**Hand-over after the visit: Pirani gauge head for older controllers**

The customer services laboratory freeze dryers and pump stands. Many still run sound controllers whose gauge heads are worn out. They want a new passive Pirani (heat-loss) vacuum gauge head, 2,000 a year. The amplifier stays in the controller.

**Measuring.** 0.001 mbar to atmosphere, in air and nitrogen, mounted at any angle. The reading must not follow the room between 15 and 40 °C.

**Port.** DN 10 KF to ISO 2861: flange 30 mm across, centring ring with a 10 mm bore. Debris gathers at the joint, so gas must be taken at least 15 mm ahead of the head's sealing face. A valve plate sits 25 mm ahead of it. Dust must not reach the sensing element, and whatever stops it must come out for cleaning with hand tools.

**Cable.** Octal socket, IEC 60067: eight 2.36 mm pins on a 17.45 mm circle, keyed. Pins 1 and 3 are signals, 2 common, 4 supply, 8 housing earth. The controller raises the supply, up to 10 V and 50 mA, until both signals agree.

**Abuse.** A failed purge regulator can put 8 bar on the port. Heads are baked at 80 °C with the cable off. Users push and pull the cable with up to 100 N. Protection IP 40.

**Size.** The head passes through a 35 mm panel hole, reaches no more than 100 mm behind its sealing face, and weighs under 160 g, because some hang on glass side arms.

**Delivery.** The sealing face must arrive clean. Its protection comes off with a gloved hand.

**Cost.** It should sell near 150 euros, so factory cost must stay under 60.

**Maker.** An instrument shop that lives by lathe work and bench assembly. It has no tooling for narrow grooves in end faces.

# The design

**What the wire needs**

The sensing element is a warm tungsten wire that loses heat to the gas. I want about 100 ohms cold, so that 50 mA is enough. With 0.01 mm wire that takes about 140 mm (5.5e-8 ohm m × 0.14 m / 7.85e-11 m² = 98 ohms). A straight wire is longer than the whole head may be, so it is coiled to 0.2 mm across.

The coil is 12 mm long when free and is stretched to 20 mm. It is then its own spring, with an estimated pull of 1 mN, and needs no separate tensioner. It lies on the axis of a 6 mm bore, 2.9 mm from the wall. So thin a gas layer convects little, which lets the head hang at any angle.

The wire runs 130 K above the wall, at about 161 ohms. At atmosphere I estimate 0.15 W in it, so 31 mA. With 47 ohms in series that needs 6.3 V, and the other side of the bridge adds about 8 mA.

**Keeping the room out of the reading**

If the wall warms, the wire must warm equally. Its balance resistance must therefore rise by 0.45/161 = 0.28% per kelvin. A copper winding of about 400 ohms in a 610 ohm bridge arm gives 0.39 × 400/610 = 0.26%, and a 10 kilohm thermistor supplies the rest.

The winding could sit on the circuit board, but there it would follow the board's own heat. I put it round the cell wall. Its bobbin has 27.6 mm cheeks, which still pass inside a 28 mm sleeve bore. The thermistor is bonded into the cell's rear face.

**A light body, and a nose made apart**

The cell carries the flange, bore, feedthrough pocket and winding seat in one piece. In aluminium 6061-T6 it weighs about 62 g. In stainless steel the same shape would weigh about 180 g and break the mass limit alone.

The inlet has to stand inside the port, so a 9.5 mm nose passes through the centring ring and ends 19 mm ahead of the flange face. Turned in one piece with the flange, it would leave a groove 1.35 mm wide and 2.5 mm deep beside it, which this shop cannot cut. The nose is therefore a separate tube, shrunk into an 8.5 mm seat with 0.025 mm of interference. Both ends of that joint are in vacuum, so it has to hold but not seal. The seat is 0.5 mm deeper than the shank, which opens its corner to the bore.

A 6 × 3 mm sintered bronze filter rests on a step in the nose, under a wave washer and a retaining ring. Circlip pliers release it.

**Two wires out of the vacuum**

A glass-sealed feedthrough is the usual answer, but it needs its own metal shell and a vacuum-tight joint to aluminium. The cost aim rules that out at 2,000 a year. Separate O-rings do not fit either: with a 1 mm section on a 1.5 mm pin they are 3.5 mm across, and the pins are 3.2 mm apart.

Instead, one FKM plug seals both pins and the wall. It sits between a steatite backing disc and a glass-filled PBT pressure disc moulded over the pins. A brass gland ring, M14 × 1, screws down until it meets a shoulder in the cell. That metal stop shortens the seal from 5 to 3.9 mm, or 22%, whatever the fitter's torque. Two tabs on the pressure disc sit in keyways, so the ring cannot turn the disc and twist the filament.

The seal fills 93% of its room. Over a 60 K bake it grows by about 3%, to 96 or 97%, so at nominal size it does not become a solid wedge. But 0.1 mm of extra length fills another 2.7%, so the seal's size limits must be worked out before release.

Nickel holders, 0.8 mm thick, are spot welded to the pins and carry the filament. The tightest live gap in the bore is at the pins: 3 − 2.35 = 0.65 mm.

**Behind the cell**

A boss on the pressure disc carries the bridge board 2 mm clear of the gland's hexagon. The board is soldered to the two feedthrough pins and the two winding terminals. An M2 screw and lug earth the cell to plug pin 8.

The sleeve, 31 mm across and 59 mm long, is pressed onto the cell up to a step. The octal base is bonded in behind, with its rim against the sleeve. A push on the cable therefore goes from rim to sleeve to cell and never reaches the board.

**How the pieces are made**

- **Cell, nose, sleeve and gland ring** are turned. The cell's thread runs three pitches past the ring's for the tap's lead. The ring's hexagon and the cell's keyways are milled.
- **Pins** are cold headed, so the collar stays under twice the wire diameter. **Holders** are bent from wire.
- **Pressure disc, bobbin and dust cap** are injection moulded, with draft. The cap's bead is shallow enough to strip off the core.
- **Seal** is compression moulded. **Backing disc** is pressed and fired, with play for shrinkage scatter.
- **Labels** are die cut from polyester film.
- **Winding** is wound on its bobbin and varnished. **Bridge board** is FR4 with its parts on one side.

Bought in: filament, filter, wave washer, retaining ring, thermistor, terminal pins, earth hardware, and the octal plug complete with its pins.

**Order of assembly**

1. Chill the nose in liquid nitrogen, warm the cell to 100 °C and drop the nose in.
2. Push the seal and backing disc over the moulded-in pins. Weld on the holders, then the filament.
3. Slide this insert into the cell from behind, tighten the gland ring and leak test.
4. Fit the filter, washer and ring.
5. Bond on the wound bobbin and the thermistor, and screw on the earth lug.
6. Solder on the board and leads, and set the trimmer against a reference gauge.
7. Press on the sleeve. Solder and test the plug while it is still outside, then bond it in.
8. Label and cap.

**Check against the brief**

- **0.001 mbar to atmosphere, any angle:** to be tested, in air and nitrogen. Near atmosphere the signal changes little with pressure, so what the controller can resolve there has to be worked out.
- **15 to 40 °C:** to be tested. I estimate the wire stays within 1 K of its 130 K rise, but up to 4 K off where the trimmer has to correct extreme filaments and windings. That is 3% of the heat, so such pieces must be sorted out or paired.
- **Port:** met. The flange is 30 mm across, and the 9.5 mm nose passes the 10 mm ring.
- **Inlet 15 to 25 mm ahead of the sealing face:** met, at 19 mm.
- **Dust, and cleaning with hand tools:** removal is met, with circlip pliers. The finest dust that the filter stops is to be tested.
- **Octal socket and pin use:** met by the bought plug, keyed, with eight 2.36 mm pins on a 17.45 mm circle, and its five leads to pins 1 to 4 and 8.
- **10 V, 50 mA:** met by calculation, about 6.3 V and 39 mA.
- **8 bar:** met by calculation, with a proof and leak test to follow. Gas adds 0.8 MPa × 78.5 mm² = 63 N to an estimated 130 N from the seal. That is under 3 MPa of shear in the gland thread and about 7 MPa where the pressure disc bears on the ring. In the neck the gas adds under 2 MPa to the nose's shrink fit, which is at most 69,000 × 0.025 / 8.5 = 203 MPa, below the alloy's yield of 240 MPa.
- **80 °C bake:** to be tested. The epoxy is rated to 120 °C. The dust cap must be off.
- **100 N on the cable:** met by calculation. A push puts about 3.5 MPa on the sleeve's step, and a pull puts 0.2 MPa on the base's bond. The sleeve's press fit grips with about 7.4 MPa × 1,090 mm² × 0.1 = 810 N at 0.05 mm of interference; 100 N needs only 0.006 mm. Sideways at the plug's tip, 100 N bends the neck with 100 × 84 / 233 = 36 MPa.
- **IP 40:** to be tested. The sleeve is closed at both ends. Solder fills the five wired pins; the other three are open at the tip, but only by 0.8 mm, too small for a 1 mm wire.
- **35 mm hole:** met, 31.2 mm over the labels, and 34.5 mm over the dust cap if it is still on.
- **100 mm behind the sealing face:** met, 12 + 59 + 3.5 + 14.2 = 88.7 mm.
- **160 g:** met. Its pieces add up to about 117 g with the cap: cell 62, sleeve 20, gland ring 9, plug 8, the rest 18.
- **Clean face, gloved hand:** the clean face is met, since the cap covers it and touches it only outside 29 mm diameter. Its pull-off force, estimated at 25 to 50 N, is to be tested.
- **60 euros:** not costed. Quotes, moulds and bench hours must be added up before tooling is ordered. The rubber-sealed header, the bought plug and the bar-turned body serve it.

Three weak spots stay open, and the customer has yet to say whether they will do. A broken filament means a new head, since the wire is welded in. Corrosive gases would attack the bronze, aluminium and tungsten. The trimmer is shut inside, so later zero and full-scale corrections must be made at the controller, if it allows them.

design.py (build123d, millimetres) builds the pieces and their assembly, and ends with product, the parts list, where each made piece names the folder of its shop programs. Its other words: bodies: what moves as one, the first standing still; joins: how the copies of a body hold; joints: a tree, each at 0 in the pose drawn; after: joints that move first; holds_by: the pair that keeps a setting, or hand, or load; flexible: thin and springy; order: each copy with the way it comes from, and how far; show: about six seconds of the product at work; stands: false if it is held, hung or bolted down; mounted: what a wall, door or bench holds; comes_out: pulls right out; bends: pressed aside as the other moves; part_of: the larger machine; in_place: wound, tied or threaded where it sits; yearly: how many are made in a year; spec: the ratings, loads, sizes and flows of such a product; harnesses: wires and cables with their ends, holds and runs, cut to length.

FILE: design.py
"""Passive Pirani gauge head with a DN 10 ISO-KF flange and an octal plug."""
from math import asin, degrees, radians, sin, tan

from build123d import *


# Flange, ISO 2861 DN 10
FLANGE_D, FLANGE_RIM, FLANGE_TAPER = 30, 3, 15
RECESS_D, RECESS_DEPTH = 12.2, 2.5
NECK_D, NECK_END, NECK_BLEND = 14, 12, 0.5
NECK_START = FLANGE_RIM + (FLANGE_D - NECK_D) / 2 * tan(radians(FLANGE_TAPER))
EDGE, LEAD_IN, DRAFT = 0.2, 0.5, 1

# Cell; its overall length runs back from the flange face
CELL_L, CELL_D, BORE_D = 53, 27.5, 6
SEAT_D, SEAT_L, SEAT_TIGHT = 29, 12, 0.05
COIL_SEAT_D, COIL_SEAT_L = 23.5, 16
POCKET_D, ENTRY_D, ENTRY_L, ENTRY_CONE = 10, 11, 2.4, 0.9
KEYWAY_L, KEYWAY_W = 12.8, 3
REAR_R, EARTH_ANGLE, NTC_ANGLE = 9.5, 330, 175
SCREW_D, SCREW_L, SCREW_HEAD_D, SCREW_HEAD_H = 2, 5, 4, 1.6
LOCK_D, LOCK_T = 5, 0.5
TAP_DRILL_D, TAP_DRILL_DEPTH, TAP_DEPTH = 1.6, 7.5, 6
NTC_D, NTC_L, NTC_HOLE_D = 2.4, 6, 2.5

# Nose and filter
NOSE_D, NOSE_L, NOSE_EDGE = 9.5, 19, 0.3
SHANK_D, SHANK_L, SHANK_TIGHT = 8.5, 6, 0.025  # shrunk in, as no lathe tool cuts the recess beside it
SHANK_VENT = 0.5  # the seat is deeper than the shank, so that its corner is open to the bore
FILTER_D, FILTER_T = 6, 3
INLET_D, INLET_DEPTH, THROAT_D, THROAT_L = 6.2, 5.5, 4, 2
WASHER_D, WASHER_BORE, WASHER_T, WASHER_ROOM = 7, 3.2, 0.5, 0.7  # DIN 137 wave washer
WASHER_SEAT_D, WASHER_SEAT_DEPTH = 7.2, 2.8
MOUTH_D, GROOVE_D, GROOVE_W = 8, 8.4, 0.9  # DIN 472
RING_T, RING_BORE, RING_OFFSET, RING_GAP = 0.8, 6.5, 0.15, 1.8
RING_LUG_D, RING_EYE, RING_EYE_R, RING_EYE_ANGLE = 2.3, 1, 3, 38

# Feedthrough
GLAND_D, GLAND_PITCH, GLAND_L, GLAND_BORE = 14, 1, 10, 8
GLAND_NOSE_D, GLAND_NOSE_L, HEX_AF, HEX_H = 12.5, 4.5, 11, 3.5
THREAD_DEPTH = GLAND_L - GLAND_NOSE_L + 3 * GLAND_PITCH  # three pitches for the tap's lead
DISC_D, DISC_T, TAB_T, TAB_PLAY = 9.9, 4, 2, 0.2
GUIDE_W, GUIDE_T, GUIDE_L, GUIDE_ROOT = 7, 3.6, 15.5, 0.4
SEAL_D, SEAL_FREE, SEAL_FITTED, SEAL_BEVEL, SEAL_HOLE = 10.2, 5, 3.9, 2.1, 1.3
BACKING_D, BACKING_T, BACKING_HOLE, VENT_W, VENT_DEPTH = 9.8, 2, 1.7, 0.8, 0.3
FEED_D, FEED_R, FEED_INSIDE, FEED_OUTSIDE = 1.5, 1.6, 15, 22
FEED_COLLAR_D, COLLAR_T, POINT_D, POINT_L = 2.3, 0.6, 0.9, 0.8

# Filament and holders
FILAMENT_D, FILAMENT_TAIL = 0.2, 1.5  # the outside of the coil, and its straight legs
FILAMENT_FREE, FILAMENT_SPAN = 12, 20  # the coil is its own spring: stretched so far, it pulls with 1 mN
HOLDER_D, HOLDER_BEND, HOLDER_ARM, HOLDER_LAP = 0.8, 1.2, 2.8, 3
SHORT_HOLDER_L, CRANK_Z, CRANK_ANGLE, WELD_SINK = 8, 4, 30, 0.02
LONG_HOLDER_L = SHORT_HOLDER_L + FILAMENT_SPAN + FILAMENT_TAIL / 2
LAP_OFFSET = (FEED_D + HOLDER_D) / 2 - WELD_SINK
LAP_ANGLE = 2 * degrees(asin(LAP_OFFSET / 2 / FEED_R))
LEG_OFFSET = (HOLDER_D + FILAMENT_D) / 2 - WELD_SINK
ARM_ANGLE = degrees(asin(LEG_OFFSET / FEED_R))
CRANK = FEED_R - LEG_OFFSET

# Compensator
BOBBIN_D, BOBBIN_GAP, CHEEK_D, CHEEK_T = 25.6, 0.1, 27.6, 1
COIL_L, COIL_BUILD = 13, 0.7
BOBBIN_L = COIL_L + 2 * CHEEK_T
POST_R, POST_L, POST_W, POST_H, POST_ANGLES = 11.2, 5, 3, 3.5, (90, 270)
NOTCH_W, NOTCH_OFFSET = 1.2, 2.5
TERMINAL_D, TERMINAL_L, TERMINAL_R, TERMINAL_GRIP, TERMINAL_HOLE = 1, 7, 10.5, 2.5, 0.95

# Bridge board
BOARD_D, BOARD_W, BOARD_T, BOARD_PLAY = 26, 15, 1, 0.25
LEAD_HOLE, LEAD_PADS = 0.6, [(4.5 - 3 * n, 6) for n in range(4)]
NTC_PADS = [(-6, -0.2), (-6, -2.4)]
FEED_PADS, TERMINAL_PADS = [(FEED_R, 0), (-FEED_R, 0)], [(0, -TERMINAL_R), (0, TERMINAL_R)]

# Earth lug
LUG_T, LUG_D, LUG_HOLE, LUG_W, LUG_EYE = 0.4, 4.5, 2.2, 3, 1.2
LUG_FOOT, LUG_BEND, LUG_H = 3.5, 0.5, 3.5

# Sleeve
SLEEVE_D, SLEEVE_L, SLEEVE_EDGE = 31, 59, 0.4
SLEEVE_BORE, BASE_SEAT_D = 28, 28.5

# Octal plug, IEC 60067
PIN_COUNT, PIN_CIRCLE, PIN_D, PIN_L = 8, 17.45, 2.36, 11
SPIGOT_D, SPIGOT_L, SPIGOT_EDGE = 7.9, 14.2, 0.8
KEY_W, KEY_R, KEY_L, KEY_END_R = 2.2, 5.1, 12.5, 0.9
RIM_T, RIM_BEVEL, RIM_FACE_D = 3.5, 1.5, 29.5
SKIRT_L, SKIRT_WALL, SPIGOT_CORE, BOND_GAP = 6, 2, 4.4, 0.1
TIP_D, TIP_L, TIP_R = 2.1, 1.2, 0.6
PIN_BORE, TIP_HOLE, TIP_WEB, FUNNEL_L = 1.7, 0.8, 0.4, 1.4
PIN_COLLAR_D, FLARE_T = 3.3, 0.3

# Dust cap
CAP_D, CAP_SKIRT, CAP_H = 32, 5, 20.6
LIP_D, LIP_T, CAP_EDGE = 34.5, 1.5, 0.5
CAP_BORE, CAP_FLOOR, CAP_GRIP_D, CAP_DRAFT = 29, 1.2, 29.8, 0.7
CAP_MOUTH_D, BEAD_D, BEAD_RAMP, BEAD_CREST = 31, 29.75, 0.6, 0.5

# Labels
LABEL_T = 0.1
PLATE_W, PLATE_L, PLATE_CORNER, PLATE_Z, PLATE_ANGLE = 13, 40, 1, -46, 42
STICKER_D, STICKER_Z, STICKER_ANGLE = 10.5, -26, 26

# Stations along the axis, from the flange face
POCKET_DEPTH = GLAND_L + DISC_T + SEAL_FITTED + BACKING_T
NOSE_SEAT_DEPTH = RECESS_DEPTH + SHANK_L + SHANK_VENT
FLOOR_Z = POCKET_DEPTH - CELL_L
SEAL_Z = FLOOR_Z - BACKING_T
DISC_Z = SEAL_Z - SEAL_FITTED
HOLDER_Z = DISC_Z + FEED_INSIDE - HOLDER_LAP
FILTER_Z = NOSE_L - INLET_DEPTH
RING_Z = FILTER_Z + FILTER_T + WASHER_ROOM
GROOVE_Z = RING_Z + RING_T - GROOVE_W
COIL_Z = CHEEK_T - CELL_L
TERMINAL_Z = TERMINAL_GRIP - POST_H - CELL_L
BOARD_Z = DISC_Z - DISC_T - GUIDE_L
BASE_Z = -NECK_END - SLEEVE_L
AXIS_H = LIP_D / 2
PIN_ANGLES = [(n + 0.5) * 360 / PIN_COUNT for n in range(PIN_COUNT)]

UP = (Align.CENTER, Align.CENTER, Align.MIN)
DOWN = (Align.CENTER, Align.CENTER, Align.MAX)


def rims(part, d, *heights):
    """The round edges of diameter d at these heights."""
    return [e for e in part.edges().filter_by(GeomType.CIRCLE)
            if abs(2 * e.radius - d) < 0.3 and any(abs(e.arc_center.Z - z) < 0.01 for z in heights)]


def make_cell_body():
    with BuildPart() as body:
        Cylinder(FLANGE_D / 2, FLANGE_RIM, align=DOWN)
        with Locations((0, 0, -FLANGE_RIM)):
            Cone(NECK_D / 2, FLANGE_D / 2, NECK_START - FLANGE_RIM, align=DOWN)
        Cylinder(NECK_D / 2, NECK_END, align=DOWN)
        fillet(rims(body, NECK_D, -NECK_START), NECK_BLEND)
        with Locations((0, 0, -NECK_END)):
            Cylinder((SEAT_D + SEAT_TIGHT) / 2, SEAT_L, align=DOWN)
            Cylinder(CELL_D / 2, CELL_L - NECK_END - COIL_SEAT_L, align=DOWN)
            Cylinder(COIL_SEAT_D / 2, CELL_L - NECK_END, align=DOWN)
        # Centring recess, seat of the nose and measuring bore
        CounterBoreHole(SHANK_D / 2, RECESS_D / 2, RECESS_DEPTH, NOSE_SEAT_DEPTH)
        Hole(BORE_D / 2)
        # Seal pocket, gland thread, earth thread and thermistor pocket
        with Locations((0, 0, -CELL_L)):
            Cylinder(POCKET_D / 2, POCKET_DEPTH, align=UP, mode=Mode.SUBTRACT)
            Cylinder((GLAND_D - GLAND_PITCH) / 2, GLAND_L, align=UP, mode=Mode.SUBTRACT)
            Cylinder(GLAND_D / 2, THREAD_DEPTH, align=UP, mode=Mode.SUBTRACT)
            with PolarLocations(REAR_R, 1, EARTH_ANGLE):
                Cylinder(TAP_DRILL_D / 2, TAP_DRILL_DEPTH, align=UP, mode=Mode.SUBTRACT)
                Cylinder(SCREW_D / 2, TAP_DEPTH, align=UP, mode=Mode.SUBTRACT)
            with PolarLocations(REAR_R, 1, NTC_ANGLE):
                Cylinder(NTC_HOLE_D / 2, NTC_L, align=UP, mode=Mode.SUBTRACT)
        # Under the gland's shoulder: keyways for the pressure disc, and a cone that leads the seal in
        with BuildSketch(Plane.XY.offset(GLAND_L - CELL_L)):
            Circle(ENTRY_D / 2)
            SlotOverall(KEYWAY_L, KEYWAY_W)
        extrude(amount=ENTRY_L, mode=Mode.SUBTRACT)
        with Locations((0, 0, GLAND_L + ENTRY_L - CELL_L)):
            Cone(ENTRY_D / 2, POCKET_D / 2, ENTRY_CONE, align=UP, mode=Mode.SUBTRACT)
        chamfer(rims(body, BORE_D, FLOOR_Z), LEAD_IN)
        chamfer(rims(body, FLANGE_D, 0) + rims(body, RECESS_D, 0) + rims(body, SHANK_D, -RECESS_DEPTH), EDGE)
        chamfer(rims(body, SEAT_D, -NECK_END - SEAT_L) + rims(body, COIL_SEAT_D, -CELL_L), EDGE)
    return body.part


def make_nose_tube():
    with BuildPart() as nose:
        with Locations((0, 0, -RECESS_DEPTH)):
            Cylinder(NOSE_D / 2, NOSE_L + RECESS_DEPTH, align=UP)
            Cylinder((SHANK_D + SHANK_TIGHT) / 2, SHANK_L, align=DOWN)
        chamfer(rims(nose, NOSE_D, NOSE_L), NOSE_EDGE)
        chamfer(rims(nose, SHANK_D, -RECESS_DEPTH - SHANK_L), EDGE)
        Hole(THROAT_D / 2)
        with BuildSketch(Plane.XY.offset(FILTER_Z - THROAT_L)):
            Circle(BORE_D / 2)
        extrude(amount=-NOSE_L - SHANK_L, mode=Mode.SUBTRACT)
        with Locations((0, 0, FILTER_Z)):
            Cylinder(INLET_D / 2, INLET_DEPTH, align=UP, mode=Mode.SUBTRACT)
        with Locations((0, 0, NOSE_L)):
            CounterBoreHole(WASHER_SEAT_D / 2, MOUTH_D / 2, NOSE_L - GROOVE_Z, WASHER_SEAT_DEPTH)
        with Locations((0, 0, GROOVE_Z)):
            Cylinder(GROOVE_D / 2, GROOVE_W, align=UP, mode=Mode.SUBTRACT)
    return nose.part


def make_filter():
    # Three tenths of it are open pores; drawn solid
    with BuildPart() as frit:
        Cylinder(FILTER_D / 2, FILTER_T, align=UP)
    return frit.part


def make_filter_washer():
    # Its waves press the filter onto the step; drawn flat
    with BuildPart() as washer:
        Cylinder(WASHER_D / 2, WASHER_T, align=UP)
        Hole(WASHER_BORE / 2)
    return washer.part


def make_ring_spring():
    """As it sits in its groove; pliers take it out by the eyes."""
    with BuildPart() as ring:
        with BuildSketch():
            Circle(GROOVE_D / 2)
            with Locations((RING_OFFSET, 0)):
                Circle(RING_BORE / 2, mode=Mode.SUBTRACT)
            with PolarLocations(RING_EYE_R, 2, -RING_EYE_ANGLE, 2 * RING_EYE_ANGLE, endpoint=True):
                Circle(RING_LUG_D / 2)
                Circle(RING_EYE / 2, mode=Mode.SUBTRACT)
            Rectangle(GROOVE_D, RING_GAP, align=(Align.MIN, Align.CENTER), mode=Mode.SUBTRACT)
        extrude(amount=RING_T)
    return ring.part


def make_backing_disc():
    """Carries the seal over the bore; the groove vents its rim."""
    with BuildPart() as disc:
        Cylinder(BACKING_D / 2, BACKING_T, align=DOWN)
        chamfer(rims(disc, BACKING_D, 0), LEAD_IN)
        with PolarLocations(FEED_R, 2):
            Hole(BACKING_HOLE / 2)
        Box(VENT_W, BACKING_D, VENT_DEPTH, align=DOWN, mode=Mode.SUBTRACT)
    return disc.part


def make_seal():
    """Free. Shortened by 22% between the discs, it packs wall and pins and fills 93% of its room, 97% in a bake."""
    with BuildPart() as seal:
        Cylinder(SEAL_D / 2, SEAL_FREE, align=DOWN)
        chamfer(rims(seal, SEAL_D, 0, -SEAL_FREE), SEAL_BEVEL)
        with PolarLocations(FEED_R, 2):
            Hole(SEAL_HOLE / 2)
    return seal.part


def make_pressure_disc():
    """Moulded over both pins as a rigid header. Its tabs keep it from turning, and its boss carries the board."""
    pin = make_feedthrough_pin()
    with BuildPart() as disc:
        back = Plane.XY.offset(-DISC_T)
        with BuildSketch(back):
            Circle(DISC_D / 2)
        extrude(amount=DISC_T, taper=DRAFT / 2)
        with BuildSketch(back):
            SlotOverall(KEYWAY_L - TAB_PLAY, KEYWAY_W - TAB_PLAY)
        extrude(amount=TAB_T, taper=DRAFT)
        with BuildSketch(back):
            SlotOverall(GUIDE_W, GUIDE_T)
        extrude(amount=-GUIDE_L, taper=DRAFT / 2)
        fillet(disc.faces().filter_by(Plane.XY).sort_by(Axis.Z)[1].inner_wires().edges(), GUIDE_ROOT)
        with PolarLocations(FEED_R, 2):
            add(pin, mode=Mode.SUBTRACT)
    return disc.part


def make_gland_ring():
    with BuildPart() as gland:
        Cylinder(GLAND_D / 2, GLAND_L - GLAND_NOSE_L, align=UP)
        chamfer(gland.edges().filter_by(GeomType.CIRCLE), (GLAND_D - GLAND_NOSE_D) / 2)
        Cylinder(GLAND_NOSE_D / 2, GLAND_L, align=UP)
        # Hexagon for a deep socket, which passes over the pins
        with BuildSketch():
            RegularPolygon(HEX_AF / 2, 6, major_radius=False)
            Circle(GLAND_NOSE_D / 2, mode=Mode.INTERSECT)
        extrude(amount=-HEX_H)
        Hole(GLAND_BORE / 2)
    return gland.part


def make_feedthrough_pin():
    """The point opens the seal's hole; the collar and a knurl behind it anchor the pin in the pressure disc."""
    with BuildPart() as pin:
        Cylinder(FEED_D / 2, FEED_INSIDE - POINT_L, align=UP)
        with Locations((0, 0, FEED_INSIDE)):
            Cone(FEED_D / 2, POINT_D / 2, POINT_L, align=DOWN)
        Cylinder(FEED_D / 2, FEED_OUTSIDE, align=DOWN)
        with Locations((0, 0, -DISC_T / 2)):
            Cylinder(FEED_COLLAR_D / 2, COLLAR_T, align=UP)
    return pin.part


def make_long_holder():
    with BuildPart() as wire:
        with BuildLine(Plane.XZ):
            FilletPolyline((0, 0), (0, LONG_HOLDER_L), (-HOLDER_ARM, LONG_HOLDER_L), radius=HOLDER_BEND)
        with BuildSketch():
            Circle(HOLDER_D / 2)
        sweep()
    return wire.part


def make_short_holder():
    """It lies on the side of its pin, open to both electrodes, and is cranked in to the filament."""
    with BuildPart() as wire:
        with BuildLine(Plane.XZ):
            FilletPolyline((0, 0), (0, CRANK_Z), (-CRANK, CRANK_Z + CRANK / tan(radians(CRANK_ANGLE))),
                           (-CRANK, SHORT_HOLDER_L), radius=HOLDER_BEND)
        with BuildSketch():
            Circle(HOLDER_D / 2)
        sweep()
    return wire.part


def make_filament():
    # An open coil of 240 turns with a straight leg at each end; drawn as a rod
    with BuildPart() as filament, Locations((0, 0, -FILAMENT_TAIL)):
        Cylinder(FILAMENT_D / 2, FILAMENT_SPAN + 2 * FILAMENT_TAIL, align=UP)
    return filament.part


def make_bobbin():
    with BuildPart() as bobbin:
        Cylinder(BOBBIN_D / 2, BOBBIN_L, align=UP)
        with Locations((0, 0, 0), (0, 0, BOBBIN_L - CHEEK_T)):
            Cylinder(CHEEK_D / 2, CHEEK_T, align=UP)
        with BuildSketch():
            Circle(COIL_SEAT_D / 2 + BOBBIN_GAP)
        extrude(amount=BOBBIN_L, taper=-DRAFT / 2, mode=Mode.SUBTRACT)
        # Notches that let the winding's ends out
        with PolarLocations(BOBBIN_D / 2, 2, POST_ANGLES[0]), Locations((-EDGE, NOTCH_OFFSET)):
            Box(POST_L, NOTCH_W, CHEEK_T, align=(Align.MIN, Align.CENTER, Align.MIN), mode=Mode.SUBTRACT)
        # Two posts stop on the cell's rear face and hold the terminal pins
        with BuildSketch(), PolarLocations(POST_R, 2, POST_ANGLES[0]):
            SlotOverall(POST_L, POST_W)
        extrude(amount=-POST_H, taper=DRAFT)
        with Locations((0, 0, -POST_H)), PolarLocations(TERMINAL_R, 2, POST_ANGLES[0]):
            Cylinder(TERMINAL_HOLE / 2, TERMINAL_GRIP, align=UP, mode=Mode.SUBTRACT)
    return bobbin.part


def make_terminal_pin():
    with BuildPart() as pin:
        Cylinder(TERMINAL_D / 2, TERMINAL_L, align=DOWN)
        chamfer(rims(pin, TERMINAL_D, 0, -TERMINAL_L), EDGE)
    return pin.part


def make_compensator_winding():
    with BuildPart() as winding:
        Cylinder(BOBBIN_D / 2 + COIL_BUILD, COIL_L, align=UP)
        Hole(BOBBIN_D / 2)
    return winding.part


def make_bridge_board():
    with BuildPart() as board:
        with BuildSketch():
            Circle(BOARD_D / 2)
            Rectangle(BOARD_W, BOARD_D, mode=Mode.INTERSECT)
            for places, hole in ((FEED_PADS, FEED_D + BOARD_PLAY), (TERMINAL_PADS, TERMINAL_D + BOARD_PLAY),
                                 (LEAD_PADS + NTC_PADS, LEAD_HOLE)):
                with Locations(*places):
                    Circle(hole / 2, mode=Mode.SUBTRACT)
        extrude(amount=BOARD_T)
    return board.part


def make_thermistor():
    with BuildPart() as bead:
        Cylinder(NTC_D / 2, NTC_L, align=UP)
        fillet(rims(bead, NTC_D, NTC_L), NTC_D / 3)
    return bead.part


def make_earth_lug():
    with BuildPart() as lug:
        with BuildSketch():
            Circle(LUG_D / 2)
            Rectangle(LUG_FOOT, LUG_W, align=(Align.MIN, Align.CENTER))
            Circle(LUG_HOLE / 2, mode=Mode.SUBTRACT)
        extrude(amount=LUG_T)
        bend_z = LUG_T + LUG_BEND
        revolve(lug.faces().sort_by(Axis.X)[-1], Axis((LUG_FOOT, 0, bend_z), (0, -1, 0)), 90)
        with BuildSketch(Plane.YZ.offset(LUG_FOOT + LUG_BEND)), Locations((0, LUG_H)):
            Circle(LUG_W / 2)
            Rectangle(LUG_W, LUG_H - bend_z, align=(Align.CENTER, Align.MAX))
            Circle(LUG_EYE / 2, mode=Mode.SUBTRACT)
        extrude(amount=LUG_T)
    return lug.part


def make_spring_washer():
    with BuildPart() as washer:
        Cylinder(LOCK_D / 2, LOCK_T, align=UP)
        Hole(LUG_HOLE / 2)
    return washer.part


def make_earth_screw():
    with BuildPart() as screw:
        Cylinder(SCREW_HEAD_D / 2, SCREW_HEAD_H, align=UP)
        fillet(rims(screw, SCREW_HEAD_D, SCREW_HEAD_H), SCREW_HEAD_H / 2)
        Cylinder(SCREW_D / 2, SCREW_L, align=DOWN)
    return screw.part


def make_sleeve():
    with BuildPart() as sleeve:
        Cylinder(SLEEVE_D / 2, SLEEVE_L, align=DOWN)
        CounterBoreHole(SLEEVE_BORE / 2, SEAT_D / 2, SEAT_L)
        with Locations((0, 0, -SLEEVE_L)):
            Cylinder(BASE_SEAT_D / 2, SEAT_L, align=UP, mode=Mode.SUBTRACT)
        chamfer(rims(sleeve, SLEEVE_D, 0, -SLEEVE_L), SLEEVE_EDGE)
        chamfer(rims(sleeve, SEAT_D, 0) + rims(sleeve, BASE_SEAT_D, -SLEEVE_L), EDGE)
    return sleeve.part


def make_octal_base():
    with BuildPart() as base:
        Cylinder(SLEEVE_D / 2, RIM_T - RIM_BEVEL, align=DOWN)
        with Locations((0, 0, -RIM_T)):
            Cone(RIM_FACE_D / 2, SLEEVE_D / 2, RIM_BEVEL, align=UP)
        # Skirt, bonded into the sleeve
        with BuildSketch():
            Circle(BASE_SEAT_D / 2 - BOND_GAP)
        extrude(amount=SKIRT_L, taper=DRAFT)
        with BuildSketch():
            Circle(BASE_SEAT_D / 2 - BOND_GAP - SKIRT_WALL)
        extrude(amount=SKIRT_L, taper=-DRAFT, mode=Mode.SUBTRACT)
        # Hollow spigot with its key
        with BuildSketch(Plane.XY.offset(-RIM_T)):
            Circle(SPIGOT_D / 2)
        extrude(amount=-SPIGOT_L, taper=DRAFT / 2)
        fillet(rims(base, SPIGOT_D, -RIM_T - SPIGOT_L), SPIGOT_EDGE)
        with BuildSketch(Plane.XY.offset(-RIM_T)), Locations((KEY_R / 2, 0)):
            SlotOverall(KEY_R, KEY_W)
        key = extrude(amount=-KEY_L, taper=DRAFT / 2, mode=Mode.PRIVATE)
        add(key.solid().fillet(KEY_END_R, key.edges().group_by(Axis.Z)[0]))
        with BuildSketch():
            Circle(SPIGOT_CORE / 2)
        extrude(amount=-SPIGOT_L, taper=DRAFT, mode=Mode.SUBTRACT)
        # The pins and their collars sit tight
        with Locations((0, 0, -RIM_T)), PolarLocations(PIN_CIRCLE / 2, PIN_COUNT, PIN_ANGLES[0]):
            Cylinder(PIN_D / 2, RIM_T, align=UP, mode=Mode.SUBTRACT)
            Cylinder(PIN_COLLAR_D / 2, COLLAR_T, align=UP, mode=Mode.SUBTRACT)
    return base.part


def make_plug_pin():
    with BuildPart() as pin:
        with Locations((0, 0, -PIN_L)):
            Cylinder(TIP_D / 2, TIP_L, align=UP)
        fillet(rims(pin, TIP_D, -PIN_L), TIP_R)
        Cylinder(PIN_D / 2, PIN_L - TIP_L, align=DOWN)
        Cylinder(PIN_D / 2, RIM_T, align=UP)
        Cylinder(PIN_COLLAR_D / 2, COLLAR_T, align=UP)
        with Locations((0, 0, RIM_T)):
            Cylinder(PIN_COLLAR_D / 2, FLARE_T, align=UP)
        with Locations((0, 0, TIP_WEB + FUNNEL_L - PIN_L)):
            Cone(TIP_HOLE / 2, PIN_BORE / 2, FUNNEL_L, align=DOWN, mode=Mode.SUBTRACT)
            Cylinder(PIN_BORE / 2, PIN_L + RIM_T, align=UP, mode=Mode.SUBTRACT)
        Hole(TIP_HOLE / 2)
    return pin.part


def make_dust_cap():
    """The flange's rim lies between a shoulder and a bead that is ramped both ways."""
    with BuildPart() as cap:
        with Locations((0, 0, CAP_H)):
            Cylinder(CAP_D / 2, CAP_H + CAP_SKIRT, align=DOWN)
            Cylinder(LIP_D / 2, LIP_T, align=DOWN)
        with BuildSketch():
            Circle(CAP_BORE / 2)
        extrude(amount=CAP_H - CAP_FLOOR, taper=CAP_DRAFT, mode=Mode.SUBTRACT)
        with BuildSketch(Plane.XZ) as mouth:
            Polygon((0, 0), (0, -CAP_SKIRT), (CAP_MOUTH_D / 2, -CAP_SKIRT), (BEAD_D / 2, -FLANGE_RIM - BEAD_RAMP),
                    (FLANGE_D / 2, -FLANGE_RIM), (CAP_GRIP_D / 2, 0), align=None)
            fillet(mouth.vertices().group_by(Axis.Y)[1], BEAD_CREST)
        revolve(axis=Axis.Z, mode=Mode.SUBTRACT)
        floor_edge = cap.edges().filter_by_position(Axis.Z, CAP_H - CAP_FLOOR - 0.01, CAP_H - CAP_FLOOR + 0.01)
        fillet([*floor_edge, *rims(cap, CAP_D, CAP_H - LIP_T), *rims(cap, LIP_D, CAP_H)], CAP_EDGE)
        fillet(rims(cap, CAP_D, -CAP_SKIRT), EDGE)
    return cap.part


def make_nameplate():
    arc = degrees(2 * PLATE_L / (SLEEVE_D + LABEL_T))
    with BuildPart() as plate:
        with BuildSketch(Plane.XZ.rotated((0, 0, -arc / 2))), Locations(((SLEEVE_D + LABEL_T) / 2, 0)):
            Rectangle(LABEL_T, PLATE_W)
        revolve(axis=Axis.Z, revolution_arc=arc)
        fillet(plate.edges().sort_by(SortBy.LENGTH)[:4], PLATE_CORNER)
    return plate.part


def make_inspection_label():
    with BuildPart() as sticker:
        Cylinder(SLEEVE_D / 2 + LABEL_T, SLEEVE_L)
        Hole(SLEEVE_D / 2)
        with BuildSketch(Plane.YZ):
            with BuildLine():  # a circle, laid round the sleeve
                circle = [place.position for place in PolarLocations(STICKER_D / 2, 12).local_locations]
                Spline([(SLEEVE_D / 2 * sin(2 * p.X / SLEEVE_D), p.Y) for p in circle], periodic=True)
            make_face()
        extrude(amount=SLEEVE_D, mode=Mode.INTERSECT)
    return sticker.part


def at(z, angle=0, r=0):
    """A place on the lying head: z from the flange face, the angle from the plug's key, r from the axis."""
    return Location(Plane((0, 0, AXIS_H), (0, 0, 1), (1, 0, 0))) * Rot(0, 0, angle) * Pos(r, 0, z)


def point(z, angle=0, r=0, aside=0):
    return [round(v, 3) for v in (at(z, angle, r) * Pos(0, aside)).position]


if __name__ == "__main__":
    feed_pin, terminal_pin, plug_pin = make_feedthrough_pin(), make_terminal_pin(), make_plug_pin()
    earth = at(-CELL_L, EARTH_ANGLE, REAR_R) * Rot(180, 0, -90)
    assembly = Compound(children=[
        at(0) * make_cell_body(),  # Cell body-1
        at(0) * make_nose_tube(),  # Nose tube-1
        at(FILTER_Z) * make_filter(),  # Filter-1
        at(FILTER_Z + FILTER_T) * make_filter_washer(),  # Filter washer-1
        at(RING_Z) * make_ring_spring(),  # Ring spring-1
        at(FLOOR_Z) * make_backing_disc(),  # Backing disc-1
        at(SEAL_Z) * make_seal(),  # Seal-1
        at(DISC_Z) * make_pressure_disc(),  # Pressure disc-1
        at(-CELL_L) * make_gland_ring(),  # Gland ring-1
        *[at(DISC_Z, angle, FEED_R) * feed_pin for angle in (0, 180)],  # Feedthrough pin
        at(HOLDER_Z, LAP_ANGLE, FEED_R) * make_short_holder(),  # Short holder-1
        at(HOLDER_Z, 180 - LAP_ANGLE, FEED_R) * Rot(0, 0, ARM_ANGLE) * make_long_holder(),  # Long holder-1
        at(HOLDER_Z + SHORT_HOLDER_L) * make_filament(),  # Filament-1
        at(-CELL_L) * make_bobbin(),  # Bobbin-1
        *[at(TERMINAL_Z, angle, TERMINAL_R) * terminal_pin for angle in POST_ANGLES],  # Terminal pin
        at(COIL_Z) * make_compensator_winding(),  # Compensator winding-1
        at(-CELL_L, NTC_ANGLE, REAR_R) * make_thermistor(),  # Thermistor-1
        earth * make_earth_lug(),  # Earth lug-1
        earth * Pos(0, 0, LUG_T) * make_spring_washer(),  # Spring washer-1
        earth * Pos(0, 0, LUG_T + LOCK_T) * make_earth_screw(),  # Earth screw-1
        at(BOARD_Z) * Rot(180, 0, 0) * make_bridge_board(),  # Bridge board-1
        at(-NECK_END) * make_sleeve(),  # Sleeve-1
        at(BASE_Z) * make_octal_base(),  # Octal base-1
        *[at(BASE_Z - RIM_T, angle, PIN_CIRCLE / 2) * plug_pin for angle in PIN_ANGLES],  # Plug pin
        at(PLATE_Z, PLATE_ANGLE) * make_nameplate(),  # Nameplate-1
        at(STICKER_Z, STICKER_ANGLE) * make_inspection_label(),  # Inspection label-1
        at(0) * make_dust_cap(),  # Dust cap-1
    ])

FRONT, REAR = [1, 0, 0], [-1, 0, 0]
PLUG_PINS = [f"Plug pin-{n + 1}" for n in range(PIN_COUNT)]
FEED_PINS = ["Feedthrough pin-1", "Feedthrough pin-2"]
TERMINAL_PINS = ["Terminal pin-1", "Terminal pin-2"]
IN_VACUUM = ["Cell body-1", "Nose tube-1", "Filter-1", "Filter washer-1", "Ring spring-1", "Backing disc-1", "Seal-1",
             *FEED_PINS, "Short holder-1", "Long holder-1", "Filament-1"]
OCTAL_PLUG = "octal plug IEC 60067, phenolic, with 8 hollow nickel-plated solder pins"
BRIDGE_LEADS = [("FIL", "red"), ("COM", "black"), ("REF", "blue"), ("SUPPLY", "white")]
LEAD_L = 41  # long enough to solder and test the plug outside the sleeve
THROAT = point(FILTER_Z - THROAT_L / 2)
CAP_TRAVEL = 35  # the cap is clear of the nose after 24
COIL_R = (BOBBIN_D + COIL_BUILD) / 2
LUG_TIP = point(-CELL_L - LUG_H - LUG_W / 2, EARTH_ANGLE, REAR_R, LUG_FOOT + LUG_BEND + LUG_T / 2)


def plug_end(n):
    """The lead runs down the hollow pin and is soldered at its tip."""
    return {"on": PLUG_PINS[n - 1], "by": "solder", "out": FRONT, "after": "Octal base-1",
            "at": point(BASE_Z - RIM_T - PIN_L + TIP_WEB + FUNNEL_L, PIN_ANGLES[n - 1], PIN_CIRCLE / 2)}


def plug_run(start, n):
    return [start, LEAD_L, point(BASE_Z + 2, PIN_ANGLES[n - 1], PIN_CIRCLE / 2), "pin"]


def cell_end(copy, place, by="solder"):
    return {"on": copy, "by": by, "at": place, "out": REAR}


def winding_end(net, pin, angle):
    """The fine wire leaves by its notch, and is wrapped round the terminal pin and dip soldered."""
    wrap = point((BOARD_Z - CELL_L - POST_H) / 2, angle, TERMINAL_R, TERMINAL_D / 2)
    return {"name": f"Winding end {net}", "after": "Compensator winding-1",
            "ends": {"coil": cell_end("Compensator winding-1", point(COIL_Z, angle, COIL_R, NOTCH_OFFSET), "lead"),
                     "pin": {"on": pin, "by": "solder", "at": wrap, "out": list(at(0, angle).y_axis.direction)}},
            "runs": [["coil", 8, "pin"]], "wires": [[net, "coil.1", "pin.1", "AWG41 red", 0.008]]}


product = {
    "name": "Pirani vacuum gauge head",
    "yearly": 2000,
    "pieces": {
        "Cell body": {"folder": "cell_body", "material": "aluminium 6061-T6", "finish": "aluminium",
                      "threads": [{"male": False, "d": GLAND_D, "pitch": GLAND_PITCH,
                                   "from": [0, 0, -CELL_L], "to": [0, 0, THREAD_DEPTH - CELL_L]}]},
        "Nose tube": {"folder": "nose_tube", "material": "aluminium 6061-T6", "finish": "aluminium"},
        "Filter": {"bought": "porous sintered bronze filter disc 6 x 3", "material": "sintered bronze",
                   "finish": "bronze", "grams": 0.5},
        "Filter washer": {"bought": "DIN137 M3", "material": "stainless spring steel 301", "finish": "stainless steel"},
        "Ring spring": {"bought": "DIN 472 retaining ring 8 x 0.8, stainless", "material": "stainless spring steel 301",
                        "finish": "stainless steel", "grams": 0.14, "flexible": True},
        "Backing disc": {"folder": "backing_disc", "material": "ceramic steatite", "finish": "white ceramic"},
        "Seal": {"folder": "seal", "material": "rubber FKM", "finish": "black rubber"},
        "Pressure disc": {"folder": "pressure_disc", "material": "PBT-GF30", "finish": "#d9cfb0 plastic"},
        "Gland ring": {"folder": "gland_ring", "material": "brass C360", "finish": "brass",
                       "threads": [{"male": True, "d": GLAND_D, "pitch": GLAND_PITCH,
                                    "from": [0, 0, 0], "to": [0, 0, GLAND_L - GLAND_NOSE_L]}]},
        "Feedthrough pin": {"folder": "feedthrough_pin", "material": "nickel alloy 200", "finish": "nickel"},
        "Short holder": {"folder": "short_holder", "material": "nickel alloy 200", "finish": "nickel"},
        "Long holder": {"folder": "long_holder", "material": "nickel alloy 200", "finish": "nickel"},
        "Filament": {"bought": f"tungsten filament 100 ohm 0.25 W, 0.01 mm wire, coil {FILAMENT_FREE} long, with legs",
                     "material": "tungsten", "finish": "steel", "grams": 0.001},
        "Bobbin": {"folder": "bobbin", "material": "PBT-GF30", "finish": "#d9cfb0 plastic"},
        "Terminal pin": {"bought": "knurled solder pin 1 x 7, tinned brass", "material": "brass C260", "finish": "tin",
                         "grams": 0.05},
        "Bridge board": {"folder": "bridge_board", "material": "FR4", "finish": "green plastic"},
        "Compensator winding": {"folder": "compensator_winding", "material": "copper winding", "finish": "copper"},
        "Thermistor": {"bought": "NTC bead thermistor 10 kohm, 2.4 x 6, with insulated leads",
                       "finish": "black plastic", "grams": 0.1},
        "Earth lug": {"bought": "angled solder tag 2.2, tinned brass", "material": "brass C260", "finish": "tin",
                      "grams": 0.1},
        "Spring washer": {"bought": "DIN137 M2"},
        "Earth screw": {"bought": "ISO7045 M2x5"},
        "Sleeve": {"folder": "sleeve", "material": "aluminium 6063-T6", "finish": "#d6d5d0 paint"},
        "Octal base": {"bought": OCTAL_PLUG, "material": "bakelite", "finish": "black plastic", "grams": 5.5},
        "Plug pin": {"bought": OCTAL_PLUG, "material": "brass C260", "finish": "nickel", "grams": 0.3},
        "Nameplate": {"folder": "nameplate", "material": "polyester film", "finish": "#b9babd plastic"},
        "Inspection label": {"folder": "inspection_label", "material": "polyester film", "finish": "white plastic"},
        "Dust cap": {"folder": "dust_cap", "material": "LDPE", "finish": "#e6e8ea plastic", "flexible": True},
    },
    "bodies": {"head": [], "cap": ["Dust cap-1"]},
    "joins": [
        ["Nose tube-1", "Cell body-1", "press"],  # a shrink fit: the nose in liquid nitrogen, the cell at 100 C
        ["Sleeve-1", "Cell body-1", "press"],
        ["Ring spring-1", "Nose tube-1", "snap"],
        *[["Pressure disc-1", pin, "overmould"] for pin in FEED_PINS],
        *[[pin, "Seal-1", "press"] for pin in FEED_PINS],
        *[[pin, "Bobbin-1", "press"] for pin in TERMINAL_PINS],
        *[[pin, "Bridge board-1", "solder"] for pin in FEED_PINS + TERMINAL_PINS],
        # Resistance spot welds, each one pulse of a few milliseconds
        ["Short holder-1", "Feedthrough pin-1", "weld"],
        ["Long holder-1", "Feedthrough pin-2", "weld"],
        ["Filament-1", "Short holder-1", "weld"],
        ["Filament-1", "Long holder-1", "weld"],
        ["Compensator winding-1", "Bobbin-1", "glue"],  # varnish
        # Epoxy rated to 120 C, on bare metal
        ["Bobbin-1", "Cell body-1", "glue"],
        ["Thermistor-1", "Cell body-1", "glue"],
        ["Octal base-1", "Sleeve-1", "glue"],
        # Self-adhesive
        ["Nameplate-1", "Sleeve-1", "glue"],
        ["Inspection label-1", "Sleeve-1", "glue"],
    ],
    "joints": [{"name": "uncap", "type": "slide", "on": "head", "moves": "cap", "at": point(0), "axis": FRONT,
                "range": [0, CAP_TRAVEL], "comes_out": True, "holds_by": ["Dust cap-1", "Cell body-1"]}],
    "bends": [["Dust cap-1", "Cell body-1"]],  # the skirt stretches all round, 0.7% at rest and 0.8% at the bead
    "order": [
        {"put": ["Cell body-1"]},
        {"put": ["Nose tube-1"], "from": FRONT, "travel": 12},
        {"group": "insert", "steps": [
            {"put": FEED_PINS},
            {"put": ["Pressure disc-1"], "from": REAR, "travel": 25},  # moulded over the pins
            {"put": ["Seal-1"], "from": FRONT, "travel": 18},  # wetted with alcohol
            {"put": ["Backing disc-1"], "from": FRONT, "travel": 14},
            {"put": ["Short holder-1", "Long holder-1"], "from": [0, -1, 0], "travel": 8},
            # One leg is welded, the coil is drawn out to its span, and the other leg is welded
            {"put": ["Filament-1"], "from": [0, 1, 0], "travel": 8},
        ]},
        {"put": ["@insert"], "from": REAR, "travel": 60},  # held by its boss, on a slide in line with the bore
        {"put": ["Gland ring-1"], "from": REAR, "travel": 16},
        {"put": ["Filter-1"], "from": FRONT, "travel": 8},
        {"put": ["Filter washer-1"], "from": FRONT, "travel": 8},
        {"put": ["Ring spring-1"], "from": FRONT, "travel": 8},  # closed with pliers and pushed down to its groove
        {"group": "compensator", "steps": [
            {"put": ["Bobbin-1"]},
            {"put": TERMINAL_PINS, "from": REAR, "travel": 5},
            {"put": ["Compensator winding-1"], "in_place": "wound"},
        ]},
        {"put": ["@compensator"], "from": REAR, "travel": 25},
        {"put": ["Thermistor-1"], "from": REAR, "travel": 10},
        {"put": ["Earth lug-1"], "from": REAR, "travel": 10},
        {"put": ["Spring washer-1"], "from": REAR, "travel": 10},
        {"put": ["Earth screw-1"], "from": REAR, "travel": 12},
        {"put": ["Bridge board-1"], "from": REAR, "travel": 6},  # its trimmer is then set against a reference gauge
        {"put": ["Sleeve-1"], "from": REAR, "travel": 56},
        {"put": ["Octal base-1", *PLUG_PINS], "from": REAR, "travel": 12},
        {"put": ["Nameplate-1", "Inspection label-1"], "from": [0, -1, 1], "travel": 20},
        {"put": ["Dust cap-1"], "from": FRONT, "travel": 30},
    ],
    # Pins: 1 the filament's midpoint, 2 common, 3 the compensator's midpoint, 4 bridge supply, 8 housing
    "harnesses": [
        *[winding_end(*end) for end in zip(("COIL", "COM"), TERMINAL_PINS, POST_ANGLES)],
        {"name": "Thermistor leads", "after": "Bridge board-1",
         "ends": {"ntc": cell_end("Thermistor-1", point(-CELL_L, NTC_ANGLE, REAR_R), "lead"),
                  "pads": {"board": "Bridge board-1", "ref": "R7"}},
         "runs": [["ntc", 16, "pads"]],
         "wires": [["NTC", "ntc.1", "pads.1", "AWG30 PTFE white", 0.001],
                   ["REF", "ntc.2", "pads.2", "AWG30 PTFE white", 0.001]]},
        *[{"name": f"Plug lead {n}", "after": "Bridge board-1",
           "ends": {"pad": {"board": "Bridge board-1", "ref": f"J{n}"}, "pin": plug_end(n)},
           "runs": [plug_run("pad", n)], "wires": [[net, "pad.1", "pin.1", f"AWG30 PTFE {colour}", 0.04]]}
          for n, (net, colour) in enumerate(BRIDGE_LEADS, 1)],
        {"name": "Earth lead", "after": "Earth screw-1",
         "ends": {"lug": cell_end("Earth lug-1", LUG_TIP), "pin": plug_end(8)},
         "runs": [plug_run("lug", 8)],
         "wires": [["EARTH", "lug.1", "pin.1", "AWG26 PTFE green-yellow"]]},
    ],
    "show": [{"move": {"uncap": CAP_TRAVEL}, "seconds": 2.5}, {"move": {"uncap": CAP_TRAVEL}, "seconds": 1},
             {"move": {"uncap": 0}, "seconds": 2.5}],
    "stands": False,
    "mounted": ["Cell body-1"],
    "part_of": "vacuum system",
    "spec": {
        "mates": [["Cell body-1", "KF10 flange", point(0), FRONT],
                  ["Octal base-1", "octal plug", point(BASE_Z - RIM_T), REAR]],
        "vacuum": IN_VACUUM, "wetted": IN_VACUUM, "meets": ["air", "N2"],
        "mbar": 0.0008, "bar": 9, "bake_c": 100, "range_c": [10, 50],
        "volts": 6.3, "watts": 0.25, "ip": 40,
        "grams": 140,
        # Gas passes the filter's pores into the throat, and from there fills the bore
        "flows": [{"of": "air", "bar": 9, "in": point(NOSE_L - LEAD_IN), "out": THROAT},
                  {"of": "air", "bar": 9, "in": THROAT, "out": point(FLOOR_Z + 1, 270, FEED_R)}],
        "hot": {"Filament-1": 155},  # 130 K over a wall at 25 C
        "loads": [{"in": "Cell body-1", "bar": 9}],
    },
}
